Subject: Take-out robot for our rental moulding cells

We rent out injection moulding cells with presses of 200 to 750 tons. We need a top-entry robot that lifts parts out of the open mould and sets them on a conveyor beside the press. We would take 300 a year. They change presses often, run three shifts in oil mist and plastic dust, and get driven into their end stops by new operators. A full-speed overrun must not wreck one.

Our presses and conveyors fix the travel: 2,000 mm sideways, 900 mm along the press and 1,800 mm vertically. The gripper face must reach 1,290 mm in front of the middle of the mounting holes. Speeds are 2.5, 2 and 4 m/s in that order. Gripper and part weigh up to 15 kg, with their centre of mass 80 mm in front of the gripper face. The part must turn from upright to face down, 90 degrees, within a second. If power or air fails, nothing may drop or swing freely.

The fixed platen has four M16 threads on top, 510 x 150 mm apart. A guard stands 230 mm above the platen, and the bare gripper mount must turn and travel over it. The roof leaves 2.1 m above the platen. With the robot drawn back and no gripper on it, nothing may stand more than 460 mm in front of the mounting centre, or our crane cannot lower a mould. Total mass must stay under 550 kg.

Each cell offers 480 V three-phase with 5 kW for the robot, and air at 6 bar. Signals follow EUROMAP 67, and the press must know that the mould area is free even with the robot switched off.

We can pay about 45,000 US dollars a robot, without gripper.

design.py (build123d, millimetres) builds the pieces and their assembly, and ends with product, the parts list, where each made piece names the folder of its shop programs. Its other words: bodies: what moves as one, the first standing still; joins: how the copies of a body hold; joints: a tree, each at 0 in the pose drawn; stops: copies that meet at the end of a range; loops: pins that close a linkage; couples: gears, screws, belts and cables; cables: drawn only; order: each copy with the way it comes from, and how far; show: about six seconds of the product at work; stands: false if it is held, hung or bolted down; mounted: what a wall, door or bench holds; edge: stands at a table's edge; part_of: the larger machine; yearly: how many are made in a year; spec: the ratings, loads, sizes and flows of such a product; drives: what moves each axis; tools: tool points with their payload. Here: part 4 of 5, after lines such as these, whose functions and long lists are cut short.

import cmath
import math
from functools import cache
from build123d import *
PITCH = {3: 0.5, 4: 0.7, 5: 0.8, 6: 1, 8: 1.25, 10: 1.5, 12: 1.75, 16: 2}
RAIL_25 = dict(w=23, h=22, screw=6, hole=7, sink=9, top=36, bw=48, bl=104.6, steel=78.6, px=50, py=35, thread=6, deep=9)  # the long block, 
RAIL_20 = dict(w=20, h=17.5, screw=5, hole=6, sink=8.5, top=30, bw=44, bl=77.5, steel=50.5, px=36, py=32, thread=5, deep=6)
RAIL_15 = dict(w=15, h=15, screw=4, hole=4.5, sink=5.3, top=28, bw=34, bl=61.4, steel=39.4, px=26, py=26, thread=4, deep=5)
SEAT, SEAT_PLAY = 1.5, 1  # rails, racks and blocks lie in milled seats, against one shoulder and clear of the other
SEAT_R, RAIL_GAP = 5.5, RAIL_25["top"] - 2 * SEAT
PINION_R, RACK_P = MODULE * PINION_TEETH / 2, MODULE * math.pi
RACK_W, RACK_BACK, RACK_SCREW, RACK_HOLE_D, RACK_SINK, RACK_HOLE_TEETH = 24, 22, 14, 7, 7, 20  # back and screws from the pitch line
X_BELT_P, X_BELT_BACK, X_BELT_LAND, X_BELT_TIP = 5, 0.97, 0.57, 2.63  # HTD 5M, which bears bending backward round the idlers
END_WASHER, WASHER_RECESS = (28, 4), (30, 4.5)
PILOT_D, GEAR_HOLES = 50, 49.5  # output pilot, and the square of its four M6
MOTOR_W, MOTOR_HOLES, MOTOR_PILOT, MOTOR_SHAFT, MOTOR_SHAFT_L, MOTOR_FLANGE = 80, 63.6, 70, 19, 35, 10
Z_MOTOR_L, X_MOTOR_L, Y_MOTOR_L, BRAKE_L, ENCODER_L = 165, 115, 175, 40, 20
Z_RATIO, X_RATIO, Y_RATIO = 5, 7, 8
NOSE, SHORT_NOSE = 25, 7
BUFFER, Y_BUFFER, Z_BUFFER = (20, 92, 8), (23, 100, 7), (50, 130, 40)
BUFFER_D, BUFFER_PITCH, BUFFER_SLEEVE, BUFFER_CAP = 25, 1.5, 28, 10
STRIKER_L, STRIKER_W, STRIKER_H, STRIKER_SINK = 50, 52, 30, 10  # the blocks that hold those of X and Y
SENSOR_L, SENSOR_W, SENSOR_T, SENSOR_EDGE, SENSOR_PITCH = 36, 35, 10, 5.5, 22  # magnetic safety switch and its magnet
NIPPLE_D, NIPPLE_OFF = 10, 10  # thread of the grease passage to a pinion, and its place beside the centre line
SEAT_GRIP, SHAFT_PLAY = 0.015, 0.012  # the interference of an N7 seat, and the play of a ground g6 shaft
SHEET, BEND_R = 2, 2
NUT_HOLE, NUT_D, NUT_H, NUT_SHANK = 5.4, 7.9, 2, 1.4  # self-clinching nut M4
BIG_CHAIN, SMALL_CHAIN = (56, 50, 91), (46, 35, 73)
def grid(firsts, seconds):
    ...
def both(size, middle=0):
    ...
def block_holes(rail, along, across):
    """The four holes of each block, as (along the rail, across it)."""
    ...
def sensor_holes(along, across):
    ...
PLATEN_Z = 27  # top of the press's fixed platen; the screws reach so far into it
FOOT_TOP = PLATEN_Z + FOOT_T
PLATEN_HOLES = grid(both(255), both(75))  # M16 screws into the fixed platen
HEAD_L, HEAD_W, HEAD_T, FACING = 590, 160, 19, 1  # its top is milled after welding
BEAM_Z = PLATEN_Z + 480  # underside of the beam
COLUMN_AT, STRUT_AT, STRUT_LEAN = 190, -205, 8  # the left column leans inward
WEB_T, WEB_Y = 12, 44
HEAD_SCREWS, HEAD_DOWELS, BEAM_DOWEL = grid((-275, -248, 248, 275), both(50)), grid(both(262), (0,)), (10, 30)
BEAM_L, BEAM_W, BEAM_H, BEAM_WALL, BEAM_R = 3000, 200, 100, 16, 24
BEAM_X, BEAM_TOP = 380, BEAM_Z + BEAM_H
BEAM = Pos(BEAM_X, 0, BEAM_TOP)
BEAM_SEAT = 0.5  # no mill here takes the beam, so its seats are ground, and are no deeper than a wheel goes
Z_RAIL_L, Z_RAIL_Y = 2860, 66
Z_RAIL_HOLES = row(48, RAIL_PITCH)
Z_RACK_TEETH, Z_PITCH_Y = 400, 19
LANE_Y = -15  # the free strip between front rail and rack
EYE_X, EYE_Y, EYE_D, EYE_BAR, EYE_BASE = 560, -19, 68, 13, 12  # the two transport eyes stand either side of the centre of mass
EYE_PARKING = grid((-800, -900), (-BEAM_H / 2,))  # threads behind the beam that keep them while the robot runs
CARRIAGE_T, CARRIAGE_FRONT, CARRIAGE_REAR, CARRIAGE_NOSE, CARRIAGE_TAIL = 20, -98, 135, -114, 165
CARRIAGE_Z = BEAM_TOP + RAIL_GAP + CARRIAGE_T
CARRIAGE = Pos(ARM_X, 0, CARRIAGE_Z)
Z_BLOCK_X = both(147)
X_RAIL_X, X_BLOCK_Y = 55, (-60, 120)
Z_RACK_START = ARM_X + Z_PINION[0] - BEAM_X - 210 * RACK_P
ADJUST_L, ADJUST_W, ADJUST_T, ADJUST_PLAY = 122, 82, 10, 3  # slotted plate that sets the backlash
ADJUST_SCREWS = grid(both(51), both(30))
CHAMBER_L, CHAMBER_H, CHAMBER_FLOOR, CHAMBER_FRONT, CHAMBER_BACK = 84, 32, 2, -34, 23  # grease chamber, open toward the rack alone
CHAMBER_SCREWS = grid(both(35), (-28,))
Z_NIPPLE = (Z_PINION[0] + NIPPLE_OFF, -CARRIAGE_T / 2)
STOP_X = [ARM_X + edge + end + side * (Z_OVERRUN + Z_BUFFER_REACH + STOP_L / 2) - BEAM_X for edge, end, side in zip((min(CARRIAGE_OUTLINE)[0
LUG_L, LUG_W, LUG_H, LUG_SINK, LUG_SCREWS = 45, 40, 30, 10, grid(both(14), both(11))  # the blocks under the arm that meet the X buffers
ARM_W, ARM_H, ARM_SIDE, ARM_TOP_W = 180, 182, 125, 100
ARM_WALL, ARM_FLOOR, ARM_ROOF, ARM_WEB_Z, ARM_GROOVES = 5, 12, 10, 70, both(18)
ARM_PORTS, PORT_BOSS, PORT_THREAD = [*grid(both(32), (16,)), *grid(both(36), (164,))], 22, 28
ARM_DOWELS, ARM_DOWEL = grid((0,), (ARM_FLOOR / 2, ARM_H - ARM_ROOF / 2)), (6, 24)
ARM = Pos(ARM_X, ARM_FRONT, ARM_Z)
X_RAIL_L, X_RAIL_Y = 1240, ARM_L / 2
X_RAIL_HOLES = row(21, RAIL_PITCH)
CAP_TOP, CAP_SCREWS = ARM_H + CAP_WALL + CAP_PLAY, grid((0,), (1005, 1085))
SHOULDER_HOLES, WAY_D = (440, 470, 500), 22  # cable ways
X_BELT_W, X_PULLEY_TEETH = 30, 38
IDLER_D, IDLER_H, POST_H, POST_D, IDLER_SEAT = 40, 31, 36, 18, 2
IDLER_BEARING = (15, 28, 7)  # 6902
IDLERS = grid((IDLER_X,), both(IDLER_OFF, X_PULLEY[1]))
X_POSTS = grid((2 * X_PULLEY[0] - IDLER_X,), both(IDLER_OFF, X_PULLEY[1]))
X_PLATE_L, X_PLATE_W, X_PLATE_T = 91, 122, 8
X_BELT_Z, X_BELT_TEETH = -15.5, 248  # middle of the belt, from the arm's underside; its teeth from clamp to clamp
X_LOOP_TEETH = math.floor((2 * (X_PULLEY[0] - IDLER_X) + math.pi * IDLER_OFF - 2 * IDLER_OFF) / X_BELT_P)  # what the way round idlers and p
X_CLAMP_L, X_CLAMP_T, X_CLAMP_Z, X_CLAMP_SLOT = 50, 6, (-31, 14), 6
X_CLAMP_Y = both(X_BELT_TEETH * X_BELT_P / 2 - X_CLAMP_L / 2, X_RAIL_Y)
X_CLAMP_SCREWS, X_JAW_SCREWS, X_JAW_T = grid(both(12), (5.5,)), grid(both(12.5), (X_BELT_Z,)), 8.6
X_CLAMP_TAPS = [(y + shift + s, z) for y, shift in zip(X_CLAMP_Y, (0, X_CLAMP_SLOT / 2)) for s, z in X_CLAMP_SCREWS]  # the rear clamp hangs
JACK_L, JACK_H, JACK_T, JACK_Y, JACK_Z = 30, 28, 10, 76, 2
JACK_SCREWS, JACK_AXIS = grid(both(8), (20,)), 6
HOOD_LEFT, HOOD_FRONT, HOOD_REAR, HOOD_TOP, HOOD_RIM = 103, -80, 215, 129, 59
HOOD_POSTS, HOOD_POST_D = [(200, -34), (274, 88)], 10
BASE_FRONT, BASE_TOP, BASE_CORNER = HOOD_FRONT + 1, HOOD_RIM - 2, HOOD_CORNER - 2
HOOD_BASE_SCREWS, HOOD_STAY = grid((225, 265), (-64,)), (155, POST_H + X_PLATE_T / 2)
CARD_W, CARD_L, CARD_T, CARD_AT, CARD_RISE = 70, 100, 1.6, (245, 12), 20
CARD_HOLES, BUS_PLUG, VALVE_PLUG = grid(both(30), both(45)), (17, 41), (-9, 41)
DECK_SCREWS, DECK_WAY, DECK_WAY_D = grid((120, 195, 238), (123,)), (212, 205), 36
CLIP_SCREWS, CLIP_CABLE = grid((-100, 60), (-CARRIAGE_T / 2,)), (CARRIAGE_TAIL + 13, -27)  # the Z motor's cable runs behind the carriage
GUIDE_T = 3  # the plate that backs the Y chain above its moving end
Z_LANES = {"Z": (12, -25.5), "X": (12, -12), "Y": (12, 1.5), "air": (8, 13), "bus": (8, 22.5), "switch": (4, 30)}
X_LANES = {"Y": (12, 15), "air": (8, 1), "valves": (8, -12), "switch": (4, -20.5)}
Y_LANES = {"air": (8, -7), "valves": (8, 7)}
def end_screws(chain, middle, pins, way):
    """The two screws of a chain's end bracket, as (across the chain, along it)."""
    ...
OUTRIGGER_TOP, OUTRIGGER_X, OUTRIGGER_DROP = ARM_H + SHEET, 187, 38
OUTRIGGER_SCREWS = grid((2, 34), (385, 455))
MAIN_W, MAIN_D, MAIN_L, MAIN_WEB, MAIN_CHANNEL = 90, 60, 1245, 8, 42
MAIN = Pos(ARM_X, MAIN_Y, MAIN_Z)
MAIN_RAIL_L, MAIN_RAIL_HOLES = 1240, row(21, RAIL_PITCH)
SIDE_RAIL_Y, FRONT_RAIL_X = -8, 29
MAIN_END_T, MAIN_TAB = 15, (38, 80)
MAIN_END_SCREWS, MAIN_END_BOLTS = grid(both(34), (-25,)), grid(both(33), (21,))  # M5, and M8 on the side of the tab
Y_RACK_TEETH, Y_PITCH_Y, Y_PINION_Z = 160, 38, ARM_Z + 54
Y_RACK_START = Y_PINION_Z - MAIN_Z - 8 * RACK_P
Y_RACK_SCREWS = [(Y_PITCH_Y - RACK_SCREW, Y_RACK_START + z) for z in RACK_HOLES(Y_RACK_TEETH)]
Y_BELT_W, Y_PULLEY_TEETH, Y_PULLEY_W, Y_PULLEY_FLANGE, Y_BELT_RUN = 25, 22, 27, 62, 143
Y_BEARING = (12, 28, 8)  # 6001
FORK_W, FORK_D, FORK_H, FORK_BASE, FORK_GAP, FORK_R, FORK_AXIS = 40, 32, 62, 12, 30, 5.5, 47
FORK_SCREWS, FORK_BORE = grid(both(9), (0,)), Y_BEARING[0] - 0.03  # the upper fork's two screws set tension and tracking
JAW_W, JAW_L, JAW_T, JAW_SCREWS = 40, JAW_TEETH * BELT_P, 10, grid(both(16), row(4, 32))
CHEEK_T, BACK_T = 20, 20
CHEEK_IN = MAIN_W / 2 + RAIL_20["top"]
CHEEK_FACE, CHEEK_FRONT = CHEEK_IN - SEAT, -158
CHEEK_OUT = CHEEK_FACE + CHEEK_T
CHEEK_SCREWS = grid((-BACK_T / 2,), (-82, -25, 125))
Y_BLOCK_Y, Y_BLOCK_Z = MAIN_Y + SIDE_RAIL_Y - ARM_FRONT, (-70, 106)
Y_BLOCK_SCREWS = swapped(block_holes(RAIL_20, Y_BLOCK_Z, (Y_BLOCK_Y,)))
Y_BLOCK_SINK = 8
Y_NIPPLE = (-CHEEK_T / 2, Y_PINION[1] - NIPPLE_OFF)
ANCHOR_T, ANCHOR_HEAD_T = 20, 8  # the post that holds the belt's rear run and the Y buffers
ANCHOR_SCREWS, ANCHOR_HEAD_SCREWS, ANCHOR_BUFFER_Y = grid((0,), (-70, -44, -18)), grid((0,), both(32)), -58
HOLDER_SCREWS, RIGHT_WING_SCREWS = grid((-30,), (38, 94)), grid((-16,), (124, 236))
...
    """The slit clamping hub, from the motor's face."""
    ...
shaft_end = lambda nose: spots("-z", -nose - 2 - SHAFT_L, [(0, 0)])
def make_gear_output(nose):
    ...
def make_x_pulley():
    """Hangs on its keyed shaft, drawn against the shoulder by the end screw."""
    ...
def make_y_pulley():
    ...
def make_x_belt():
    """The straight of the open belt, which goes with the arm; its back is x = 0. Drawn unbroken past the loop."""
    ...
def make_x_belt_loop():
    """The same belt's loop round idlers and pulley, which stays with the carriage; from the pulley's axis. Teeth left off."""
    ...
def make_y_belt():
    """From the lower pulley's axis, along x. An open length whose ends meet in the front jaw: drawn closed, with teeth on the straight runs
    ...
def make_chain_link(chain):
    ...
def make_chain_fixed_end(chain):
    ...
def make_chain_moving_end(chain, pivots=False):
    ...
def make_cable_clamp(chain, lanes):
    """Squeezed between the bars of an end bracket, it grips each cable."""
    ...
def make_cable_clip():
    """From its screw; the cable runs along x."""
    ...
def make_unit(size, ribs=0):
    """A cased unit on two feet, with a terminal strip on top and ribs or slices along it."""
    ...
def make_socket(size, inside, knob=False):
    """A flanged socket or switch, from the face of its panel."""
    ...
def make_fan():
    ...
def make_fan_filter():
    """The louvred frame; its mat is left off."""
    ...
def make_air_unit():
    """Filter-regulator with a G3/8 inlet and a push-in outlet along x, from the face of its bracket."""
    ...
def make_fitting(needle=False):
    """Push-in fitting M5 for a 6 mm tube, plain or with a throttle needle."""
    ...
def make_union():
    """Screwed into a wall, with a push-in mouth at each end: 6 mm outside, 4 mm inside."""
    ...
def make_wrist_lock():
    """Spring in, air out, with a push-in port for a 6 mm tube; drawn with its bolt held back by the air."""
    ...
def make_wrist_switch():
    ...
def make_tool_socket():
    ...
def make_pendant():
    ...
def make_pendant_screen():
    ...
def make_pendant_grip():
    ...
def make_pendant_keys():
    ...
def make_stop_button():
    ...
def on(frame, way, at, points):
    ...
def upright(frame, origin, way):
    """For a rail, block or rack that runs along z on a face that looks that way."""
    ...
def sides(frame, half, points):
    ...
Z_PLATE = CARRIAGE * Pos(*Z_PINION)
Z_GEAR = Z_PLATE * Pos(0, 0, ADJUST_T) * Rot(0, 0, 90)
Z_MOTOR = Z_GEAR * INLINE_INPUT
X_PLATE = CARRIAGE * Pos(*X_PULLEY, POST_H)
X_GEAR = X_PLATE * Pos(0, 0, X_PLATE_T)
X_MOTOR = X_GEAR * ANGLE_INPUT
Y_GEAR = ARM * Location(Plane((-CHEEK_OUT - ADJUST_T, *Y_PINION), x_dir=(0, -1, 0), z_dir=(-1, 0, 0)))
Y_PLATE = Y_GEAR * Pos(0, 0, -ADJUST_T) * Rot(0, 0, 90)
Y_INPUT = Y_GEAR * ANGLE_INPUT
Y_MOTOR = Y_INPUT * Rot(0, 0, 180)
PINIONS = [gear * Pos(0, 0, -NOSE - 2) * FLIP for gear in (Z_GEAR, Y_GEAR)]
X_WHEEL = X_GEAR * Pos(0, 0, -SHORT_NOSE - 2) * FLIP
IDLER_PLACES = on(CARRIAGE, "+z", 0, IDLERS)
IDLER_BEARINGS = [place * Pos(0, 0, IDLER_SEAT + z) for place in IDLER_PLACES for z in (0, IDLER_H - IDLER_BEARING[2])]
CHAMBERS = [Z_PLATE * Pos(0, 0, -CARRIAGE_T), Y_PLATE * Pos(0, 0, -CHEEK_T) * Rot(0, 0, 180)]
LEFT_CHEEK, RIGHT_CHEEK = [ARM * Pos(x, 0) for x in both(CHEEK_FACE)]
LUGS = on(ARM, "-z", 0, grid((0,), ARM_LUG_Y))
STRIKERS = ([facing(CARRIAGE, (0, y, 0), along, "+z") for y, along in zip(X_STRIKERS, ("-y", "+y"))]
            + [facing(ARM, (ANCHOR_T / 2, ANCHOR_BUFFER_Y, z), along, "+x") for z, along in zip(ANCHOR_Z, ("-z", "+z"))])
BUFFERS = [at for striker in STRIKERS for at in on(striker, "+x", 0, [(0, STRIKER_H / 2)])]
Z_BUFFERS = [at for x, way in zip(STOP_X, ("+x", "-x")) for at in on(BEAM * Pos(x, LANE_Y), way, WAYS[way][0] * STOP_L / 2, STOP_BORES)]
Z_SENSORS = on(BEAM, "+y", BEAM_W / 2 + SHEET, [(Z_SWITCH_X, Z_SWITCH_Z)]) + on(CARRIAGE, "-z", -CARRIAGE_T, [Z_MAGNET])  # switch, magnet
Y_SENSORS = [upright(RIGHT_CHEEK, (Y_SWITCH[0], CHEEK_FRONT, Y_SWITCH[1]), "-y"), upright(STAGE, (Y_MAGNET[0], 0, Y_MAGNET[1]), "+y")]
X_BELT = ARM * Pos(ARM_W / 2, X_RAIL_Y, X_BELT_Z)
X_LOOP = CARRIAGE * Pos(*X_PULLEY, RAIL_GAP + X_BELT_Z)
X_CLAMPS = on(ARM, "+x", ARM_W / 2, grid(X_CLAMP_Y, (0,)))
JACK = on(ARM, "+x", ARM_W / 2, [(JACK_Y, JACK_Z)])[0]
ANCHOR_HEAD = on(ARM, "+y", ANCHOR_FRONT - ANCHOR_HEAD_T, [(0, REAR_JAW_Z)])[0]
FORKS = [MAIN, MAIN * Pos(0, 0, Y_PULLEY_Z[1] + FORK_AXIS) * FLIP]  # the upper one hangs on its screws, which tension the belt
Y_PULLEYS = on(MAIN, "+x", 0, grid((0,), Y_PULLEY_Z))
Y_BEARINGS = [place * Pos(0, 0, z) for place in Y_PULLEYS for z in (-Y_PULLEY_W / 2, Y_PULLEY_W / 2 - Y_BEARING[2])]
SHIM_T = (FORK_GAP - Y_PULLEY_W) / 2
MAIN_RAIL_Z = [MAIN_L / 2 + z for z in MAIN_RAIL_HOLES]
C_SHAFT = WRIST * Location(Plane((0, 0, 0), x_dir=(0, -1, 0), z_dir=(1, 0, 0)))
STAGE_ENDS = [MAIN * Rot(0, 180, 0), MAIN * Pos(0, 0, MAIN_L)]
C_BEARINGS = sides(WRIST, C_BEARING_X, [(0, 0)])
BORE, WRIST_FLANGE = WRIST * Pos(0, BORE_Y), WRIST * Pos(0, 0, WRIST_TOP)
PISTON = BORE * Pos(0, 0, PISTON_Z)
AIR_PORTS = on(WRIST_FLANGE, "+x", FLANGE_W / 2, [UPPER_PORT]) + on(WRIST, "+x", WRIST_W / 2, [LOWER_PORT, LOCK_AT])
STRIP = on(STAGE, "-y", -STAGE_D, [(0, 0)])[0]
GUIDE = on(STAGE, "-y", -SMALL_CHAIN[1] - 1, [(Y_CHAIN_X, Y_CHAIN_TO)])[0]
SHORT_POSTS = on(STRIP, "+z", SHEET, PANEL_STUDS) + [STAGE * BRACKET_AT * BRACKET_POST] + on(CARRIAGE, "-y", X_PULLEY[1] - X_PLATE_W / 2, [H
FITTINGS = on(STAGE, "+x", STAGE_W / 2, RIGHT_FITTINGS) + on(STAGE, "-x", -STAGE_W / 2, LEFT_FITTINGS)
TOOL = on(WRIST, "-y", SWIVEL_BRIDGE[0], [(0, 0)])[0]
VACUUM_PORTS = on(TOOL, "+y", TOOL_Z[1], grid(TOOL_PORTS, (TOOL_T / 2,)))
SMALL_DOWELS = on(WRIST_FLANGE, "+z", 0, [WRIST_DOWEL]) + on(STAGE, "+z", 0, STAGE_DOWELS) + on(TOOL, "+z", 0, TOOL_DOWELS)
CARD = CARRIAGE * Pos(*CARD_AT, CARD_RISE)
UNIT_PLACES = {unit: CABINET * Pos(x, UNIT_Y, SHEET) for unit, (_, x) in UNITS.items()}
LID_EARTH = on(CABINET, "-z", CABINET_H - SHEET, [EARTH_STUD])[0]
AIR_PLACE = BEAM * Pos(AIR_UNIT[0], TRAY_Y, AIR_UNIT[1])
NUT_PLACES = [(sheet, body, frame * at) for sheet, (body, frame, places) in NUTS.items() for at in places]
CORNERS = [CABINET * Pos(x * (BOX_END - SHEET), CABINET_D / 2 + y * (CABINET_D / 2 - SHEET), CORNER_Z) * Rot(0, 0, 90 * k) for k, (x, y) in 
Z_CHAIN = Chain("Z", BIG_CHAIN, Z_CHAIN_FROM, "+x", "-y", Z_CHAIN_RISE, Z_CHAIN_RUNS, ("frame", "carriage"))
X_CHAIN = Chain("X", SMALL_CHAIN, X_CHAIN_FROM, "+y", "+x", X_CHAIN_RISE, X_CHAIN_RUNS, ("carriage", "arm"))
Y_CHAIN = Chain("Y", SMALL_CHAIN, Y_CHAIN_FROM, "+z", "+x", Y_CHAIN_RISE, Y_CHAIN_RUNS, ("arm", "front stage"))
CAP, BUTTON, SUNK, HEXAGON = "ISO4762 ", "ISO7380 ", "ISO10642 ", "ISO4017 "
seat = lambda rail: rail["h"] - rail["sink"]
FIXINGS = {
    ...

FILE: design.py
    **{f"{axis} strikers": (CAP + "M6x30", body, [at for striker in STRIKERS[2 * k:2 * k + 2] for at in on(striker, "+z", STRIKER_H - STRIKER_SINK, STRIKER_SCREWS)])
       for k, (axis, body) in enumerate((("X", "carriage"), ("Y", "arm")))},
    **{name: (CAP + "M4x12", body, on(at, "+z", SENSOR_T - 4.5, sensor_holes(0, 0)))
       for name, body, at in zip(("Z switch", "Z magnet", "Y switch", "Y magnet"), ("frame", "carriage", "arm", "front stage"), Z_SENSORS + Y_SENSORS)},
    **{f"{axis} chamber": (CAP + "M4x40", body, on(at, "-z", 4.5 - CHAMBER_H, CHAMBER_SCREWS)) for axis, body, at in zip("ZY", ("carriage", "arm"), CHAMBERS)},
    "Z gearbox": (SUNK + "M6x20", "carriage", on(Z_PLATE, "-z", 0, square(GEAR_HOLES))),
    **{f"{axis} pinion": (SUNK + "M6x20", f"{axis} output", on(at, "+z", WASHER_Z + END_WASHER[1], [(0, 0)])) for axis, at in zip("ZY", PINIONS)},
    "Z motor": (CAP + "M6x20", "carriage", on(Z_MOTOR, "+z", MOTOR_FLANGE, square(MOTOR_HOLES))),
    **{f"{axis} hub": (CAP + "M5x12", f"{axis} rotor", on(face, "-y", -HUB_SEAT, [HUB_SCREW])) for axis, face in (("Z", Z_MOTOR), ("X", X_MOTOR), ("Y", Y_INPUT))},
    "Z drive": (CAP + "M6x25", "carriage", on(Z_PLATE, "+z", ADJUST_T, ADJUST_SCREWS)),
    "X gearbox": (SUNK + "M6x16", "carriage", on(X_PLATE, "-z", 0, square(GEAR_HOLES))),
    "X pulley": (SUNK + "M6x20", "X output", on(X_WHEEL, "+z", WASHER_Z + END_WASHER[1], [(0, 0)])),
    "X motor": (CAP + "M6x20", "carriage", on(X_MOTOR, "+z", MOTOR_FLANGE, square(MOTOR_HOLES))),
    "X drive": (SUNK + "M6x60", "carriage", on(CARRIAGE, "+z", POST_H + X_PLATE_T, IDLERS + X_POSTS)),
    "hood posts": (CAP + "M4x20", "carriage", on(CARRIAGE, "-z", 6 - CARRIAGE_T, HOOD_POSTS)),
    "hood base": (BUTTON + "M4x10", "carriage", on(CARRIAGE, "+z", SHEET, HOOD_BASE_SCREWS)),
    "hood stay": (BUTTON + "M4x8", "carriage", on(CARRIAGE, "-y", BASE_FRONT, [HOOD_STAY])),
    "hood lid": (BUTTON + "M4x10", "carriage", on(CARRIAGE, "+z", HOOD_TOP, HOOD_POSTS)),
    "card": (CAP + "M3x8", "carriage", on(CARD, "+z", CARD_T, CARD_HOLES)),
    "chain deck": (BUTTON + "M4x10", "carriage", on(CARRIAGE, "+z", SHEET, DECK_SCREWS)),
    "cable clips": (BUTTON + "M4x10", "carriage", on(CARRIAGE, "+y", CARRIAGE_TAIL + 2, CLIP_SCREWS)),
    "X chain start": (CAP + "M4x40", "carriage", X_CHAIN.screws(X_CHAIN.fixed_end, "+y")),
    "X chain end": (CAP + "M4x40", "arm", X_CHAIN.screws(X_CHAIN.moving_end, "+y")),
    "X rails": (CAP + "M6x25", "arm", on(ARM, "-z", SEAT - seat(RAIL_25), grid(both(X_RAIL_X), [X_RAIL_Y + y for y in X_RAIL_HOLES]))),
    "arm lugs": (CAP + "M6x30", "arm", [at for lug in LUGS for at in on(lug, "+z", LUG_H - LUG_SINK, LUG_SCREWS)]),
    "belt clamps": (CAP + "M5x16", "arm", on(ARM, "+x", ARM_W / 2 + X_CLAMP_T, X_CLAMP_TAPS)),
    "belt jaws": (SUNK + "M5x16", "arm", [at for clamp in X_CLAMPS for at in on(clamp, "+z", X_CLAMP_T, X_JAW_SCREWS)]),
    "jack block": (SUNK + "M5x16", "arm", on(JACK, "+z", JACK_T, JACK_SCREWS)),
    "belt tension": (CAP + "M5x45", "arm", on(JACK, "+x", X_CLAMP_Y[0] + X_CLAMP_L / 2 + 45 - JACK_Y, [(JACK_AXIS, JACK_T / 2)])),
    "arm cap": (BUTTON + "M4x10", "arm", on(ARM, "+z", CAP_TOP, CAP_SCREWS)),
    "outrigger": (BUTTON + "M4x8", "arm", on(ARM, "+z", OUTRIGGER_TOP, OUTRIGGER_SCREWS)),
    "back plate": (CAP + "M10x35", "arm", on(ARM, "-y", 10.5 - BACK_T, ARM_PORTS)),
    "cheeks": (CAP + "M8x30", "arm", sides(ARM, CHEEK_OUT - 8.5, CHEEK_SCREWS)),
    "Y blocks": (CAP + "M5x16", "arm", sides(ARM, CHEEK_OUT - Y_BLOCK_SINK, Y_BLOCK_SCREWS)),
    "anchor": (CAP + "M8x30", "arm", on(ARM, "+y", -8.5, ANCHOR_SCREWS)),
    "anchor head": (SUNK + "M6x20", "arm", on(ANCHOR_HEAD, "-z", 0, ANCHOR_HEAD_SCREWS)),
    "rear jaw": (CAP + "M4x20", "arm", on(ANCHOR_HEAD, "+z", ANCHOR_HEAD_T, JAW_SCREWS)),
    "Y gearbox": (SUNK + "M6x20", "arm", on(Y_PLATE, "-z", 0, square(GEAR_HOLES))),
    "Y motor": (CAP + "M6x20", "arm", on(Y_MOTOR, "+z", MOTOR_FLANGE, square(MOTOR_HOLES))),
    "Y drive": (CAP + "M6x25", "arm", on(Y_PLATE, "+z", ADJUST_T, ADJUST_SCREWS)),
    "chain holder": (CAP + "M5x12", "arm", on(ARM, "+x", CHEEK_OUT + SHEET, HOLDER_SCREWS)),
    "right wing": (BUTTON + "M4x8", "arm", on(ARM, "+x", WING_X, RIGHT_WING_SCREWS)),
    "left wing": (BUTTON + "M4x10", "arm", on(ARM, "-x", -CHEEK_OUT - SHEET, LEFT_WING_SCREWS)),
    "Y chain start": (CAP + "M4x40", "arm", Y_CHAIN.screws(Y_CHAIN.fixed_end, "+y")),
    "Y chain end": (CAP + "M4x45", "front stage", on(GUIDE, "+z", GUIDE_T, end_screws(SMALL_CHAIN, 0, 0, -1))),
    "side rails": (CAP + "M5x16", "main stage", sides(MAIN, MAIN_W / 2 + seat(RAIL_20), grid((SIDE_RAIL_Y,), MAIN_RAIL_Z))),
    "front rails": (CAP + "M4x20", "main stage", on(MAIN, "-y", -MAIN_D / 2 - seat(RAIL_15), grid(both(FRONT_RAIL_X), MAIN_RAIL_Z))),
    "Y rack": (CAP + "M6x30", "main stage", on(MAIN, "-x", RACK_SINK - RACK_W - MAIN_W / 2, Y_RACK_SCREWS)),
    "stage ends": (SUNK + "M5x25", "main stage", [at for end in STAGE_ENDS for at in on(end, "+z", MAIN_END_T, MAIN_END_SCREWS)]),
    "stage tabs": (CAP + "M8x35", "main stage", [at for end in STAGE_ENDS for at in on(end, "+z", MAIN_END_T, MAIN_END_BOLTS)]),
    "lower fork": (CAP + "M6x25", "main stage", on(MAIN, "-z", -MAIN_END_T, FORK_SCREWS)),
    "upper fork": (CAP + "M6x35", "main stage", on(MAIN, "+z", MAIN_L + MAIN_END_T, FORK_SCREWS)),
    "front blocks": (CAP + "M4x12", "front stage", on(STAGE, "-y", -STAGE_FLANGE, STAGE_BLOCK_SCREWS)),
    "front jaw": (CAP + "M4x50", "front stage", on(STAGE, "-y", -STAGE_FLANGE, FRONT_JAW_SCREWS)),
    "duct strip": (BUTTON + "M4x8", "front stage", on(STAGE, "-y", -STAGE_D - SHEET, STRIP_SCREWS)),
    "valve tray": (BUTTON + "M4x8", "front stage", on(STAGE, "+y", SHEET, TRAY_SCREWS)),
    "valves": (CAP + "M4x8", "front stage", on(STAGE, "-y", -3, VALVE_SCREWS)),
    "cover bracket": (BUTTON + "M4x10", "front stage", on(STAGE * BRACKET_AT, "+z", SHEET, BRACKET_SCREWS)),
    "top cover": (BUTTON + "M4x8", "front stage", on(STAGE, "-y", COVER_Y, COVER_POSTS + PANEL_POSTS + PANEL_STUDS) + [STAGE * FACET]),
    "tool socket": (BUTTON + "M4x10", "front stage", on(STAGE, "+x", STAGE_W / 2 + 3, moved(TOOL_SOCKET_SCREWS, TOOL_SOCKET))),
    "wrist": (CAP + "M5x20", "front stage", on(STAGE, "-z", -FLANGE_T, STAGE_END_SCREWS)),
    "wrist flange": (CAP + "M5x16", "front stage", on(WRIST, "+z", WRIST_TOP + FLANGE_T - 5.5, WRIST_SCREWS)),
    "piston": (SUNK + "M6x16", "piston", on(PISTON, "+z", PISTON_FLOOR, [(0, 0)])),
    "wrist shaft": (SUNK + "M5x16", "swivel", on(C_SHAFT, "+z", C_STACK + C_HEAD[1], [(0, 0)])),
    "bearing caps": (CAP + "M3x8", "front stage", sides(WRIST, WRIST_W / 2 + C_CAP_T, C_CAP_SCREWS)),
    "wrist switches": (CAP + "M3x12", "front stage", on(WRIST, "+x", WRIST_W / 2 + 6, SWITCHES)),
    "tool plate": (CAP + "M6x16", "swivel", on(TOOL, "+z", TOOL_T - 6.5, SWIVEL_SCREWS)),
}
SCREW_NAMES = {CAP: "Cap screw ", BUTTON: "Button screw ", SUNK: "Countersunk screw ", HEXAGON: "Platen screw "}
screw_name = lambda size: SCREW_NAMES[size.split()[0] + " "] + size.split()[1]
SCREWS = {}  # size: its copies, as (what it fixes, body, place)
for fixes, (size, body, places) in FIXINGS.items():
    SCREWS.setdefault(size, []).extend((fixes, body, place) for place in places)


def screws(size):
    return [place * make_screw(size) for _, _, place in SCREWS[size]]


if __name__ == "__main__":
    def copies(piece, places):
        return [place * piece for place in places]

    assembly = Compound(children=[
        Pos(0, 0, PLATEN_Z) * make_foot_plate(),  # Foot plate-1
        Pos(COLUMN_AT, 0, FOOT_TOP) * make_column(),  # Column-1
        Pos(STRUT_AT, 0, FOOT_TOP) * Rot(0, STRUT_LEAN, 0) * make_strut(),  # Strut-1
        *copies(make_pedestal_web(), spots("-y", WEB_T - WEB_Y, [(0, FOOT_TOP)]) + spots("-y", WEB_Y, [(0, FOOT_TOP)])),  # Pedestal web
        Pos(0, 0, BEAM_Z - HEAD_T) * make_head_plate(),  # Head plate-1
        *copies(make_ring(17, 30, 3), spots("+z", FOOT_TOP, PLATEN_HOLES)),  # Platen washer
        *copies(make_pin(*BEAM_DOWEL), spots("+z", BEAM_Z + BEAM_WALL - BEAM_DOWEL[1], HEAD_DOWELS)),  # Beam dowel
        BEAM * make_beam(),  # Beam-1
        *copies(make_beam_cap(), sides(BEAM, BEAM_L / 2, [(0, -BEAM_H / 2)])),  # Beam cap
        *copies(make_rail(RAIL_25, Z_RAIL_L, Z_RAIL_HOLES), on(BEAM, "+z", -BEAM_SEAT, grid((0,), both(Z_RAIL_Y)))),  # Z rail
        BEAM * Pos(Z_RACK_START + Z_RACK_TEETH * RACK_P, Z_PITCH_Y, -BEAM_SEAT) * Rot(0, 0, 180) * make_rack(Z_RACK_TEETH),  # Z rack-1
        *copies(make_stop_block(), on(BEAM, "+z", 0, grid(STOP_X, (LANE_Y,)))),  # Stop block
        *copies(make_lifting_eye(), on(BEAM, "+z", 0, [(EYE_X, EYE_Y)]) + on(BEAM, "+y", BEAM_W / 2, EYE_PARKING[:1])),  # Lifting eye
        BEAM * make_chain_tray(),  # Chain tray-1
        Z_SENSORS[0] * make_sensor(),  # Z switch-1
        Y_SENSORS[0] * make_sensor(),  # Y switch-1
        *copies(make_sensor(), [Z_SENSORS[1], Y_SENSORS[1]]),  # Switch magnet
        AIR_PLACE * make_air_unit(),  # Filter-regulator-1
        CABINET * make_cabinet_box(),  # Cabinet box-1
        on(CABINET, "+x", BOX_END, [CABINET_WAY])[0] * make_grommet(*CABINET_SLOT, SHEET, CABINET_LANES),  # Cabinet grommet-1
        *copies(make_cabinet_corner(), CORNERS),  # Cabinet corner
        CABINET * make_cabinet_lid(),  # Cabinet lid-1
        *copies(make_lid_seal(), [CABINET * Pos(0, y) for y in both((CABINET_D - LID_SEAL[0]) / 2, CABINET_D / 2)]),  # Lid seal
        LID_EARTH * make_earth_stud(),  # Earth stud-1
        LID_EARTH * Pos(0, 0, STUD_FOOT[1]) * make_ring(4.3, 9, LUG_T),  # Earth lug-1
        LID_EARTH * Pos(0, 0, STUD_FOOT[1] + LUG_T) * make_nut(),  # Earth nut-1
        UNIT_PLACES["fuses"] * make_unit(FUSES, 3),  # Fuse holder-1
        UNIT_PLACES["filter"] * make_unit(FILTER),  # Line filter-1
        UNIT_PLACES["contactor"] * make_unit(CONTACTOR, 3),  # Contactor-1
        UNIT_PLACES["relay"] * make_unit(RELAY),  # Safety relay-1
        UNIT_PLACES["supply"] * make_unit(SUPPLY, 5),  # Power supply-1
        UNIT_PLACES["controller"] * make_unit(CONTROLLER, 4),  # Controller-1
        upright(CABINET, (RESISTOR_AT[0], 0, RESISTOR_AT[1]), "-y") * make_unit(RESISTOR, 7),  # Braking resistor-1
        on(CABINET, "-y", 0, [RESISTOR_WAY])[0] * make_grommet(RESISTOR_WAY_D, RESISTOR_WAY_D, SHEET),  # Resistor grommet-1
        *copies(make_unit(SERVO, 9), [UNIT_PLACES[axis] for axis in "YXZ"]),  # Servo module
        UNIT_PLACES["earth"] * make_unit(EARTH_BAR),  # Earth bar-1
        on(CABINET, "+x", SHEET - BOX_END, [FAN_AT])[0] * make_fan(),  # Fan-1
        on(CABINET, "-x", -BOX_END, [FAN_AT])[0] * make_fan_filter(),  # Fan filter-1
        on(CABINET, "-x", -BOX_END, [SWITCH_AT])[0] * make_socket(MAIN_SWITCH, 40, knob=True),  # Main switch-1
        on(CABINET, "-z", 0, [PRESS_SOCKET_AT])[0] * make_socket(PRESS_SOCKET, SOCKET_DEPTH),  # Press socket-1
        on(CABINET, "-z", 0, ROUND_SOCKETS_AT)[0] * make_socket(ROUND_SOCKET, SOCKET_DEPTH),  # Mains inlet-1
        on(CABINET, "-z", 0, ROUND_SOCKETS_AT)[1] * make_socket(ROUND_SOCKET, SOCKET_DEPTH),  # Terminal socket-1
        CARRIAGE * make_carriage(),  # Carriage-1
        *copies(make_block(RAIL_25), on(CARRIAGE, "+z", BEAM_TOP - BEAM_SEAT - CARRIAGE_Z, grid(Z_BLOCK_X, both(Z_RAIL_Y)))
                + [at * Rot(0, 0, 90) for at in on(CARRIAGE, "-z", RAIL_GAP + SEAT, grid(both(X_RAIL_X), X_BLOCK_Y))]),  # Block 25
        *copies(make_striker(), STRIKERS),  # Striker
        *copies(make_buffer_lug(), LUGS),  # Buffer lug

        *copies(make_buffer(Z_BUFFER), Z_BUFFERS),  # Z buffer
        *copies(make_buffer(BUFFER), BUFFERS[:2]),  # Buffer
        *copies(make_buffer(Y_BUFFER), BUFFERS[2:]),  # Y buffer
        *copies(make_grease_chamber(), CHAMBERS),  # Grease chamber
        *copies(make_grease_nipple(), on(CARRIAGE, "-y", CARRIAGE_FRONT, [Z_NIPPLE]) + on(LEFT_CHEEK, "-y", CHEEK_FRONT, [Y_NIPPLE])),  # Grease nipple
        *copies(make_adjusting_plate(), [Z_PLATE, Y_PLATE]),  # Adjusting plate
        *copies(make_pinion(), PINIONS),  # Pinion
        *copies(make_end_washer(END_WASHER, 6), [at * Pos(0, 0, WASHER_Z) for at in [*PINIONS, X_WHEEL]]),  # Pinion washer
        Z_GEAR * make_gearbox(INLINE_INPUT, INLINE_HUB, NOSE),  # Z gearbox-1
        Z_GEAR * make_gear_output(NOSE),  # Z gearbox output-1
        Z_MOTOR * make_gear_input(INLINE_HUB),  # Z gearbox input-1
        Z_MOTOR * make_motor(Z_MOTOR_L),  # Z motor-1
        Z_MOTOR * make_rotor(Z_MOTOR_L),  # Z rotor-1
        Z_MOTOR * Pos(0, 0, Z_MOTOR_L) * make_encoder(),  # Z encoder-1
        X_PLATE * make_x_drive_plate(),  # X drive plate-1
        *copies(make_drive_post(), on(CARRIAGE, "+z", 0, X_POSTS)),  # Drive post
        *copies(make_idler_axle(), IDLER_PLACES),  # Idler axle
        *copies(make_ring(IDLER_BEARING[0] + 0.1, POST_D, POST_H - IDLER_SEAT - IDLER_H), [at * Pos(0, 0, IDLER_SEAT + IDLER_H) for at in IDLER_PLACES]),  # Idler shim
        *copies(make_idler(), [at * Pos(0, 0, IDLER_SEAT) for at in IDLER_PLACES]),  # Idler
        *copies(make_ring(IDLER_BEARING[0] + 0.1, POST_D, IDLER_H - 2 * IDLER_BEARING[2]), [at * Pos(0, 0, IDLER_SEAT + IDLER_BEARING[2]) for at in IDLER_PLACES]),  # Idler sleeve
        *copies(make_inner_ring(IDLER_BEARING), IDLER_BEARINGS),  # Idler inner ring
        *copies(make_outer_ring(IDLER_BEARING), IDLER_BEARINGS),  # Idler outer ring
        X_WHEEL * make_x_pulley(),  # X pulley-1
        X_LOOP * make_x_belt_loop(),  # X belt loop-1
        X_GEAR * make_gearbox(ANGLE_INPUT, ANGLE_HUB, SHORT_NOSE),  # X gearbox-1
        X_GEAR * make_gear_output(SHORT_NOSE),  # X gearbox output-1
        X_MOTOR * make_gear_input(ANGLE_HUB),  # X gearbox input-1
        X_MOTOR * make_motor(X_MOTOR_L),  # X motor-1
        X_MOTOR * make_rotor(X_MOTOR_L),  # X rotor-1
        X_MOTOR * Pos(0, 0, X_MOTOR_L) * make_encoder(),  # X encoder-1
        *copies(make_standoff(3, CARD_RISE), on(CARD, "+z", -CARD_RISE, CARD_HOLES)),  # Card standoff
        CARD * make_control_card(),  # Control card-1
        *copies(make_hood_post(), on(CARRIAGE, "+z", 0, HOOD_POSTS)),  # Hood post
        CARRIAGE * make_hood_base(),  # Hood base-1
        CARRIAGE * make_hood_lid(),  # Hood lid-1
        CARRIAGE * make_chain_deck(),  # Chain deck-1
        CARRIAGE * Pos(*DECK_WAY, SHEET) * make_grommet(DECK_WAY_D, DECK_WAY_D, SHEET),  # Deck grommet-1
        *copies(make_cable_clip(), [CARRIAGE * Pos(x, CARRIAGE_TAIL, z) for x, z in CLIP_SCREWS]),  # Cable clip
        ARM * make_demolding_arm(),  # Demolding arm-1
        *copies(make_rail(RAIL_25, X_RAIL_L, X_RAIL_HOLES), [at * Rot(0, 0, 90) for at in on(ARM, "-z", SEAT, grid(both(X_RAIL_X), (X_RAIL_Y,)))]),  # X rail
        *copies(make_grommet(WAY_D, WAY_D, ARM_WALL), [ARM * at for at in ARM_WAYS]),  # Arm grommet
        X_BELT * make_x_belt(),  # X belt-1
        *copies(make_belt_clamp(), X_CLAMPS),  # Belt clamp
        *copies(make_belt_jaw(), [at * Pos(0, X_BELT_Z, -X_BELT_BACK - X_BELT_LAND) for at in X_CLAMPS]),  # Belt jaw
        JACK * make_jack_block(),  # Jack block-1
        ARM * ARM_END.location * make_arm_cap(),  # Arm cap-1
        ARM * make_chain_outrigger(),  # Chain outrigger-1
        ARM * make_back_plate(),  # Back plate-1
        *copies(make_pin(*ARM_DOWEL), on(ARM, "+y", -ARM_DOWEL[1] / 2, ARM_DOWELS)),  # Arm dowel
        LEFT_CHEEK * make_left_cheek(),  # Left cheek-1
        RIGHT_CHEEK * make_right_cheek(),  # Right cheek-1
        *copies(make_block_shim(), [upright(ARM, (CHEEK_IN, Y_BLOCK_Y, z), "+x") for z in Y_BLOCK_Z]),  # Block shim
        *copies(make_block(RAIL_20), [upright(ARM, (WAYS[way][0] * MAIN_W / 2, Y_BLOCK_Y, z), way) for way in ("-x", "+x") for z in Y_BLOCK_Z]),  # Block 20
        ARM * make_belt_anchor(),  # Belt anchor-1
        ANCHOR_HEAD * make_anchor_head(),  # Anchor head-1
        *copies(make_doubling_jaw(), [at * Pos(0, 0, -JAW_FACE) for at in [ANCHOR_HEAD, *on(STAGE, "-y", SPACER_T, [(0, FRONT_JAW_Z)])]]),  # Doubling jaw
        Y_GEAR * make_gearbox(ANGLE_INPUT, ANGLE_HUB, NOSE),  # Y gearbox-1
        Y_GEAR * make_gear_output(NOSE),  # Y gearbox output-1
        Y_INPUT * make_gear_input(ANGLE_HUB),  # Y gearbox input-1
        Y_MOTOR * make_motor(Y_MOTOR_L),  # Y motor-1
        Y_MOTOR * make_rotor(Y_MOTOR_L, BRAKE_L),  # Y rotor-1
        Y_MOTOR * Pos(0, 0, Y_MOTOR_L) * make_brake(),  # Y brake-1
        Y_MOTOR * Pos(0, 0, Y_MOTOR_L + BRAKE_L) * make_encoder(),  # Y encoder-1
        ARM * make_chain_holder(),  # Chain holder-1
        ARM * make_right_wing(),  # Right wing-1
        ARM * make_left_wing(),  # Left wing-1
        MAIN * make_main_stage(),  # Main stage-1
        *copies(make_rail(RAIL_20, MAIN_RAIL_L, MAIN_RAIL_HOLES), [upright(MAIN, (WAYS[way][0] * MAIN_W / 2, SIDE_RAIL_Y, MAIN_L / 2), way) for way in ("-x", "+x")]),  # Side rail
        *copies(make_rail(RAIL_15, MAIN_RAIL_L, MAIN_RAIL_HOLES), [upright(MAIN, (x, -MAIN_D / 2, MAIN_L / 2), "-y") for x in both(FRONT_RAIL_X)]),  # Front rail
        upright(MAIN, (-MAIN_W / 2, Y_PITCH_Y, Y_RACK_START), "-x") * make_rack(Y_RACK_TEETH),  # Y rack-1
        *copies(make_stage_end(), STAGE_ENDS),  # Stage end
        *copies(make_pulley_fork(), FORKS),  # Pulley fork
        *copies(make_pin(Y_BEARING[0] - SHAFT_PLAY, FORK_W), [at * Pos(0, 0, -FORK_W / 2) for at in Y_PULLEYS]),  # Pulley axle
        *copies(make_ring(Y_BEARING[0] + 0.1, 17, SHIM_T), [at * Pos(0, 0, z) for at in Y_PULLEYS for z in (-FORK_GAP / 2, Y_PULLEY_W / 2)]),  # Pulley shim
        *copies(make_y_pulley(), Y_PULLEYS),  # Y pulley
        *copies(make_ring(Y_BEARING[0] + 0.1, 17, Y_PULLEY_W - 2 * Y_BEARING[2]), [at * Pos(0, 0, Y_BEARING[2] - Y_PULLEY_W / 2) for at in Y_PULLEYS]),  # Pulley sleeve
        *copies(make_inner_ring(Y_BEARING), Y_BEARINGS),  # Pulley inner ring
        *copies(make_outer_ring(Y_BEARING), Y_BEARINGS),  # Pulley outer ring
        upright(MAIN, (0, 0, FORK_AXIS), "-x") * make_y_belt(),  # Doubling belt-1
        STAGE * make_front_stage(),  # Front stage-1
        *copies(make_block(RAIL_15), [upright(STAGE, (x, RAIL_15["top"], z), "-y") for x, z in grid(both(FRONT_RAIL_X), STAGE_BLOCK_Z)]),  # Block 15
        on(STAGE, "+y", 0, [(0, FRONT_JAW_Z)])[0] * make_stage_spacer(),  # Stage spacer-1
        STRIP * make_duct_strip(),  # Duct strip-1
        STRIP * Pos(0, STRIP_SLOT_Z, SHEET) * Rot(0, 0, 90) * make_grommet(*STRIP_SLOT, SHEET),  # Strip grommet-1
        STAGE * BRACKET_AT * make_cover_bracket(),  # Cover bracket-1
        GUIDE * make_chain_guide(),  # Chain guide-1
        STAGE * make_valve_tray(),  # Valve tray-1
        on(STAGE, "-y", 0, [VALVES_AT])[0] * make_unit(VALVES, 6),  # Valve terminal-1
        *copies(make_unit(EJECTOR), on(STAGE, "-y", 0, EJECTORS_AT)),  # Ejector
        *copies(make_standoff(4, LONG_POST), on(STAGE, "-y", 0, COVER_POSTS + PANEL_POSTS)),  # Long standoff
        *copies(make_standoff(4, SHORT_POST, 8), SHORT_POSTS),  # Short standoff
        STAGE * make_top_cover(),  # Top cover-1
        STAGE * make_top_panel(),  # Top panel-1
        *copies(make_union(), FITTINGS),  # Bulkhead fitting
        *copies(make_fitting(needle=True), AIR_PORTS[:2]),  # Flow control
        *copies(make_fitting(), VACUUM_PORTS),  # Push-in fitting
        on(STAGE, "+x", STAGE_W / 2, [TOOL_SOCKET])[0] * make_tool_socket(),  # Tool socket-1
        WRIST_FLANGE * make_wrist_flange(),  # Wrist flange-1
        *copies(make_pin(*SMALL_DOWEL), [at * Pos(0, 0, -SMALL_DOWEL[1] / 2) for at in SMALL_DOWELS]),  # Wrist dowel
        WRIST * make_wrist_body(),  # Wrist body-1
        *copies(make_wrist_damper(), [WRIST * at for at in DAMPER_HOLES]),  # Wrist damper
        BORE * make_wrist_rack(),  # Wrist rack-1
        PISTON * make_wrist_piston(),  # Wrist piston-1
        PISTON * Pos(0, 0, PISTON_FLOOR) * make_ring(MAGNET[1], MAGNET[0], MAGNET[2]),  # Piston magnet-1
        PISTON * Pos(0, 0, BAND_Z[0] + 0.05) * make_guide_band(),  # Guide band-1
        PISTON * Pos(0, 0, sum(RING_Z) / 2) * make_o_ring(PISTON_RING),  # Piston seal-1
        BORE * make_rod_bush(),  # Rod bush-1
        BORE * Pos(0, 0, BUSH_RING_Z) * make_o_ring(ROD_RING),  # Rod seal-1
        BORE * Pos(0, 0, WRIST_TOP - RECESS_H / 2) * make_o_ring(FLANGE_RING),  # Flange seal-1
        C_SHAFT * make_wrist_shaft(),  # Wrist shaft-1
        C_SHAFT * Pos(0, 0, C_STACK) * make_end_washer(C_HEAD, 5),  # Shaft washer-1
        *copies(make_ring(C_BEARING[0] + 0.1, C_SPACER_D, C_BEARING_X - SWIVEL_W / 2), sides(WRIST, SWIVEL_W / 2, [(0, 0)])),  # Wrist spacer
        *copies(make_pin(*C_PIN), on(C_SHAFT, "+z", -C_PIN[1] / 2, C_PINS)),  # Pinion dowel
        C_SHAFT * Pos(0, 0, -C_FACE / 2) * make_wrist_pinion(),  # Wrist pinion-1
        *copies(make_inner_ring(C_BEARING), C_BEARINGS),  # Wrist inner ring
        *copies(make_outer_ring(C_BEARING), C_BEARINGS),  # Wrist outer ring
        *copies(make_bearing_cap(), sides(WRIST, WRIST_W / 2, [(0, 0)])),  # Bearing cap
        WRIST * make_swivel(),  # Swivel-1
        TOOL * make_tool_plate(),  # Tool plate-1
        TOOL * Pos(*TOOL_STOP, TOOL_T - STOP_PIN[1] / 2) * make_pin(*STOP_PIN),  # Stop pin-1
        AIR_PORTS[2] * make_wrist_lock(),  # Wrist lock-1
        *copies(make_wrist_switch(), on(WRIST, "+x", WRIST_W / 2, SWITCHES)),  # Wrist switch
        Z_CHAIN.fixed_end * make_chain_fixed_end(BIG_CHAIN),  # Big chain start-1
        *copies(make_chain_link(BIG_CHAIN), Z_CHAIN.links),  # Big chain link
        Z_CHAIN.moving_end * make_chain_moving_end(BIG_CHAIN, pivots=True),  # Big chain end-1
        *copies(make_chain_fixed_end(SMALL_CHAIN), [X_CHAIN.fixed_end, Y_CHAIN.fixed_end]),  # Small chain start
        *copies(make_chain_link(SMALL_CHAIN), X_CHAIN.links + Y_CHAIN.links),  # Small chain link
        *copies(make_chain_moving_end(SMALL_CHAIN), [X_CHAIN.moving_end, Y_CHAIN.moving_end]),  # Small chain end
        *copies(make_cable_clamp(BIG_CHAIN, Z_LANES), Z_CHAIN.clamps),  # Z cable clamp
        *copies(make_cable_clamp(SMALL_CHAIN, X_LANES), X_CHAIN.clamps),  # X cable clamp
        *copies(make_cable_clamp(SMALL_CHAIN, Y_LANES), Y_CHAIN.clamps),  # Y cable clamp
        PENDANT * make_pendant(),  # Pendant-1
        PENDANT * Pos(0, 0, PENDANT_H - 3) * make_pendant_screen(),  # Pendant screen-1
        *copies(make_pendant_grip(), [PENDANT * Rot(0, 0, turn) * Pos(PENDANT_W / 2 - 25, 0) for turn in (0, 180)]),  # Pendant grip
        PENDANT * Pos(0, PENDANT_L / 2 + 16, PENDANT_H) * make_pendant_keys(),  # Pendant keys-1
        PENDANT * Pos(0, PENDANT_L / 2 + 2, PENDANT_H) * make_stop_button(),  # Stop button-1
        *copies(make_clinch_nut(), [place for _, _, place in NUT_PLACES]),  # Clinch nut
        *screws(CAP + "M3x8"),  # Cap screw M3x8
        *screws(CAP + "M3x12"),  # Cap screw M3x12
        *screws(CAP + "M4x8"),  # Cap screw M4x8
        *screws(CAP + "M4x12"),  # Cap screw M4x12
        *screws(CAP + "M4x20"),  # Cap screw M4x20
        *screws(CAP + "M4x40"),  # Cap screw M4x40
        *screws(CAP + "M4x45"),  # Cap screw M4x45
        *screws(CAP + "M4x50"),  # Cap screw M4x50
        *screws(CAP + "M4x55"),  # Cap screw M4x55
        *screws(CAP + "M5x12"),  # Cap screw M5x12
        *screws(CAP + "M5x16"),  # Cap screw M5x16
        *screws(CAP + "M5x20"),  # Cap screw M5x20
        *screws(CAP + "M5x45"),  # Cap screw M5x45
        *screws(CAP + "M6x16"),  # Cap screw M6x16
        *screws(CAP + "M6x20"),  # Cap screw M6x20
        *screws(CAP + "M6x25"),  # Cap screw M6x25
        *screws(CAP + "M6x30"),  # Cap screw M6x30
        *screws(CAP + "M6x35"),  # Cap screw M6x35
        *screws(CAP + "M8x16"),  # Cap screw M8x16
        *screws(CAP + "M8x30"),  # Cap screw M8x30
        *screws(CAP + "M8x35"),  # Cap screw M8x35
        *screws(CAP + "M10x35"),  # Cap screw M10x35
        *screws(CAP + "M12x35"),  # Cap screw M12x35
        *screws(BUTTON + "M4x8"),  # Button screw M4x8
        *screws(BUTTON + "M4x10"),  # Button screw M4x10
        *screws(BUTTON + "M5x10"),  # Button screw M5x10
        *screws(SUNK + "M5x16"),  # Countersunk screw M5x16
        *screws(SUNK + "M5x25"),  # Countersunk screw M5x25
        *screws(SUNK + "M6x16"),  # Countersunk screw M6x16
        *screws(SUNK + "M6x20"),  # Countersunk screw M6x20
        *screws(SUNK + "M6x60"),  # Countersunk screw M6x60
        *screws(HEXAGON + "M16x50"),  # Platen screw M16x50
    ])


# ======== Product

def n(name, *numbers):
    """Names of copies: n("Idler", 1, 2), or n("Beam") for the first."""
    return [f"{name}-{k}" for k in numbers or (1,)]


def each(name, count, first=1):
    return n(name, *range(first, first + count))


def one(*names):
    return [f"{name}-1" for name in names]


def xyz(vector):
    return [round(v, 3) for v in Vector(vector)]


def axis_of(place):
    return xyz(place.z_axis.direction)


def made(name, material, finish):
    return {name: {"folder": name.lower().replace(" ", "_").replace("-", "_"), "material": material, "finish": finish}}


def bought(name, what, material, finish, grams=None, **more):
    return {name: {"bought": what, "material": material, "finish": finish, **({"grams": grams} if grams else {}), **more}}


def threads(places, d, depth, male=False, fine=None):
    """A bought part's threads, from those places inward; a stud's go the same way, out of the part."""
    return [{"male": male, "d": d, "pitch": fine or PITCH[d], "from": xyz(p.position), "to": xyz((p * Pos(0, 0, -depth)).position)} for p in places]


def stud(d, length, fine=None):
    return threads([Location()], d, length, True, fine)


def guide_block(size, rail, grams):
    holes = spots("+z", rail["top"], block_holes(rail, (0,), (0,)))
    return bought(f"Block {size}", f"profile rail ball block, size {size}, {rail['bl']} long, preloaded, with wipers and lubricator", BEARING_STEEL, "steel", grams, threads=threads(holes, rail["thread"], rail["deep"]))


def drive_pieces(axis, motor, gearbox, face, nose, motor_grams, gear_grams):
    holes = threads(spots("-z", 0, square(GEAR_HOLES)), 6, 12) + threads(on(face, "+z", 0, square(MOTOR_HOLES)), 6, 10)
    return (bought(f"{axis} motor", motor, ALUMINIUM, BLACK, motor_grams) | bought(f"{axis} rotor", motor, C45, "steel", motor_grams // 3) | bought(f"{axis} encoder", motor, ALUMINIUM, BLACK, 200)
            | bought(f"{axis} gearbox", gearbox, C45, "blackened steel", gear_grams, threads=holes) | bought(f"{axis} gearbox input", gearbox, C45, "steel", 250, threads=threads(spots("-y", 0.75, [HUB_SCREW]), 5, 10))
            | bought(f"{axis} gearbox output", gearbox, C45, "steel", 500, threads=threads(shaft_end(nose), 6, 18)))


def bearing(name, number):
    return bought(f"{name} inner ring", f"BEARING {number}", BEARING_STEEL, "steel") | bought(f"{name} outer ring", f"BEARING {number}", BEARING_STEEL, "steel")


def chain_pieces(name, size, grams, end):
    what = f"energy chain, pitch {size[0]}, {size[2]} x {size[1]}, with opening bars: "
    return {k: v for part, kind in (("link", "link"), ("start", "end bracket with pins"), ("end", f"{end} end bracket with holes"))
            for k, v in bought(f"{name} chain {part}", what + kind, "PA6-GF30", "black plastic", grams).items()}


STEEL, SHEET_STEEL, C45, BEARING_STEEL, GEAR_STEEL = "mild steel S235", "steel DC01", "steel C45", "bearing steel 100Cr6", "alloy steel 42CrMo4"
ALUMINIUM, EXTRUSION, SHEET_ALUMINIUM = "aluminium 6061-T6", "aluminium 6063-T6", "aluminium 5052-H32"
GREY, WHITE, BLACK, BURGUNDY = "#c9cbcc paint", "#e4e5e6 paint", "#141416 paint", "#6e1a2e plastic"
MADE = [
    (STEEL, GREY, ["Foot plate", "Column", "Strut", "Pedestal web", "Head plate", "Beam"]),
    (STEEL, BLACK, ["Beam cap"]),
    (SHEET_STEEL, GREY, ["Chain tray", "Cabinet box", "Cabinet corner", "Cabinet lid"]),
    (SHEET_STEEL, BLACK, ["Hood base", "Chain deck", "Chain outrigger", "Chain holder", "Right wing", "Left wing", "Valve tray", "Chain guide", "Cover bracket"]),
    ("stainless steel 304", "steel", ["Block shim"]),
    (SHEET_ALUMINIUM, WHITE, ["Hood lid", "Top panel"]),
    (SHEET_ALUMINIUM, BLACK, ["Top cover", "Duct strip"]),
    (EXTRUSION, WHITE, ["Demolding arm"]),
    (EXTRUSION, "#141416 anodised aluminium", ["Main stage", "Front stage"]),
    (ALUMINIUM, "#141416 anodised aluminium", ["Stop block", "Carriage", "Back plate", "Left cheek", "Right cheek", "Wrist flange", "Wrist body"]),
    ("structural steel S355", "blackened steel", ["Stage end"]),
    (ALUMINIUM, "aluminium", ["Adjusting plate", "X drive plate", "Drive post", "Idler", "Hood post", "Striker", "Buffer lug", "Jack block", "Belt anchor", "Anchor head", "Doubling jaw",
                              "Pulley fork", "Stage spacer", "Bearing cap", "Tool plate", "Wrist piston"]),
    (C45, "steel", ["Idler axle", "Wrist shaft"]),
    (C45, "zinc steel", ["Belt clamp", "Belt jaw"]),
    (C45, "blackened steel", ["Swivel"]),
    (GEAR_STEEL, "steel", ["Wrist rack"]),
    ("case-hardening steel 16MnCr5", "steel", ["Pinion", "Wrist pinion"]),
    ("phosphor bronze", "bronze", ["Rod bush"]),
    ("acetal (POM)", "black plastic", ["Grease chamber"]),
    ("ASA", BURGUNDY, ["Arm cap"]),
    ("FR4", "green plastic", ["Control card"]),
]
SERVO_MOTOR = "AC servo motor 400 V {} kW, {} Nm, 6000 rpm, 80 flange, with absolute encoder"
Y_SERVO = SERVO_MOTOR.format(2, 4.2) + " and 24 V 9 Nm spring brake"
X_BELT_KIND = f"open timing belt HTD 5M-30, polyurethane with high-flex steel cords, one length of {X_BELT_TEETH + X_LOOP_TEETH} teeth"
TERMINAL = "hand terminal 24 V with 8.4 inch touchscreen, key switch for the mode, enabling switch and two-channel emergency stop"
PIECES = (
    {k: v for material, finish, names in MADE for name in names for k, v in made(name, material, finish).items()}
    | {screw_name(size): {"bought": size, **({"hosted": True} if size.startswith(HEXAGON) else {})} for size in SCREWS}
    | {"Platen washer": {"bought": "ISO7089 M16"}, "Beam dowel": {"bought": "ISO2338 {}x{}".format(*BEAM_DOWEL)}, "Earth nut": {"bought": "ISO4032 M4"}}
    | {name: {"bought": "ISO2338 {}x{}".format(*size)} for name, size in (("Arm dowel", ARM_DOWEL), ("Wrist dowel", SMALL_DOWEL), ("Pinion dowel", C_PIN), ("Stop pin", STOP_PIN))}
    | bought("Earth stud", f"earthing weld stud M4 x {STUD_L} with contact flange", "cold-heading steel C10C", "steel", threads=threads([Pos(0, 0, STUD_L)], 4, STUD_L - STUD_FOOT[1], True))
    | bought("Piston magnet", "neodymium ring magnet {} x {} x {}, axial".format(*MAGNET), "sintered steel", "steel")
    | bought("Guide band", f"slit piston guide band {GUIDE_BAND[0]} x {GUIDE_BAND[1]} for a {BORE_D} bore", "PTFE", "brown plastic", flexible=True)
    | {name: {"bought": "ORING {}x{}".format(*size), "material": "rubber NBR"} for name, size in (("Piston seal", PISTON_RING), ("Rod seal", ROD_RING), ("Flange seal", FLANGE_RING))}
    | bought("Z rail", f"profile rail, size 25, {Z_RAIL_L} long", BEARING_STEEL, "steel") | bought("X rail", f"profile rail, size 25, {X_RAIL_L} long", BEARING_STEEL, "steel")
    | bought("Side rail", f"profile rail, size 20, {MAIN_RAIL_L} long", BEARING_STEEL, "steel") | bought("Front rail", f"profile rail, size 15, {MAIN_RAIL_L} long", BEARING_STEEL, "steel")
    | guide_block(25, RAIL_25, 570) | guide_block(20, RAIL_20, 300) | guide_block(15, RAIL_15, 180)
    # The Z rack comes in two lengths of 320 and 80 teeth that butt; it is drawn as one
    | bought("Z rack", f"hardened and ground rack, module 2, 24 x 24, {Z_RACK_TEETH} teeth", C45, "blackened steel") | bought("Y rack", f"hardened and ground rack, module 2, 24 x 24, {Y_RACK_TEETH} teeth", C45, "blackened steel")
    | drive_pieces("Z", SERVO_MOTOR.format(1.5, 3.6), f"planetary gearbox {Z_RATIO}:1, size 80, with clamping hub", INLINE_INPUT, NOSE, 3600, 2300)
    | drive_pieces("X", SERVO_MOTOR.format(1, 2.2), f"bevel-planetary gearbox {X_RATIO}:1, size 80, with clamping hub", ANGLE_INPUT, SHORT_NOSE, 2600, 3000)
    | drive_pieces("Y", Y_SERVO, f"bevel-planetary gearbox {Y_RATIO}:1, size 80, long nose, with clamping hub", ANGLE_INPUT, NOSE, 3800, 3100) | bought("Y brake", Y_SERVO, C45, BLACK, 900)
    | bearing("Idler", 6902) | bearing("Pulley", 6001) | bearing("Wrist", 6001)
    | bought("X pulley", f"timing pulley HTD 5M, {X_PULLEY_TEETH} teeth, flanged, bore 20 with keyway, counterbored for an end washer", ALUMINIUM, "aluminium") | bought("Y pulley", f"timing idler pulley HTD 8M, {Y_PULLEY_TEETH} teeth, flanged", ALUMINIUM, "aluminium")
    | bought("X belt", X_BELT_KIND, "TPU", "black rubber") | bought("X belt loop", X_BELT_KIND, "TPU", "black rubber")
    | bought("Doubling belt", "open timing belt HTD 8M-25, polyurethane with steel cords", "TPU", "black rubber")
    | bought("Pulley axle", "hardened and ground shaft 12 g6 x 40", BEARING_STEEL, "steel")
    | {k: v for name, size in (("Pulley shim", "12 x 17 x 1.5"), ("Pulley sleeve", "12 x 17 x 11"), ("Idler shim", "15 x 18 x 3"), ("Idler sleeve", "15 x 18 x 17"), ("Wrist spacer", "12 x 16 x 2.5"))
       for k, v in bought(name, f"spacer ring {size}", C45, "steel").items()}
    | bought("Pinion washer", "shaft end washer {} x {}, countersunk for M6".format(*END_WASHER), C45, "blackened steel") | bought("Shaft washer", "shaft end washer {} x {}, countersunk for M5".format(*C_HEAD), C45, "blackened steel")
    | bought("Grease nipple", f"grease nipple DIN 71412 A M{NIPPLE_D}", "free-cutting steel 11SMnPb30", "zinc steel", threads=stud(NIPPLE_D, 5.5))
    | bought("Lifting eye", "lifting point M16, 1 t", GEAR_STEEL, "#d8301e paint", threads=stud(16, BEAM_WALL))
    | {k: v for name, (stroke, body, sleeve), joules, grams in (("Z buffer", Z_BUFFER, 600, 480), ("Buffer", BUFFER, 320, 300), ("Y buffer", Y_BUFFER, 420, 330))
       for k, v in bought(name, f"safety shock absorber M25 x 1.5, {stroke} stroke, {joules} J, with stop sleeve", C45, "blackened steel", grams, threads=stud(BUFFER_D, body - sleeve, BUFFER_PITCH)).items()}
    | bought("Wrist damper", "miniature shock absorber M10 x 1, 8 stroke, 10 J, with end stop and lock nut", C45, "steel", 25, threads=stud(DAMPER_D, DAMPER_L - DAMPER_OUT, FINE_PITCH))

    | bought("Y switch", "coded magnetic safety switch 24 V, two contacts", "PA6-GF30", "black plastic", 30) | bought("Z switch", "bistable magnetic switch 24 V, two contacts", "PA6-GF30", "black plastic", 30)
    | bought("Switch magnet", "actuating magnet for a magnetic safety switch", "PA6-GF30", "black plastic", 25)
    | {k: v for name, d, length, end in (("Card standoff", 3, CARD_RISE, 6), ("Long standoff", 4, LONG_POST, 6), ("Short standoff", 4, SHORT_POST, 8))
       for k, v in bought(name, f"hexagon standoff M{d} x {length}, male-female", "free-cutting steel 11SMnPb30", "zinc steel", threads=stud(d, end) + threads([Pos(0, 0, length)], d, 10)).items()}
    | bought("Clinch nut", "self-clinching nut M4 for 2 mm sheet, with knurled collar", "cold-heading steel C10C", "zinc steel", threads=threads([Pos(0, 0, NUT_H)], 4, NUT_H + NUT_SHANK))
    | {k: v for axis in "ZXY" for k, v in bought(f"{axis} cable clamp", f"slit strain relief insert for the {axis} chain's end brackets", "rubber EPDM", "black rubber").items()}
    | bought("Cable clip", "screw-on clip for a 12 mm cable", "PA6", "black plastic") | bought("Deck grommet", f"snap-in cable grommet for a {DECK_WAY_D} hole", "rubber EPDM", "black rubber")
    | bought("Arm grommet", f"snap-in cable grommet for a {WAY_D} hole", "rubber EPDM", "black rubber") | bought("Strip grommet", "edge protection for a slot {} x {}".format(*STRIP_SLOT), "rubber EPDM", "black rubber")
    | bought("Cabinet grommet", "slit snap-in cable entry grommet IP54 for a slot {} x {}".format(*CABINET_SLOT), "rubber EPDM", "black rubber")
    | bought("Resistor grommet", f"sealing grommet for a {RESISTOR_WAY_D} hole and a 5 mm cable", "rubber EPDM", "black rubber")
    | bought("Lid seal", "self-adhesive foam sealing strip {} x {}".format(*LID_SEAL), "foam", "black rubber") | bought("Earth lug", "ring terminal M4 on a toothed washer", "brass C260", "brass")
    | chain_pieces("Big", BIG_CHAIN, 75, "pivoting") | chain_pieces("Small", SMALL_CHAIN, 42, "locking")
    | bought("Main switch", "main switch, 3 poles, 480 V 25 A, lockable", "PA6", "red plastic", 180) | bought("Fuse holder", "fuse holder, 3 poles, with 16 A 600 V fuses", "PA6", "light grey plastic", 250)
    | bought("Line filter", "three-phase line filter 480 V 16 A", SHEET_STEEL, "zinc steel", 900) | bought("Contactor", "safety contactor 480 V 18 A, coil 24 V, with mirror contacts", "PA6", "dark grey plastic", 450)
    | bought("Safety relay", "configurable two-channel safety relay 24 V, four input pairs, instant and delayed outputs", "PA6", "yellow plastic", 350)
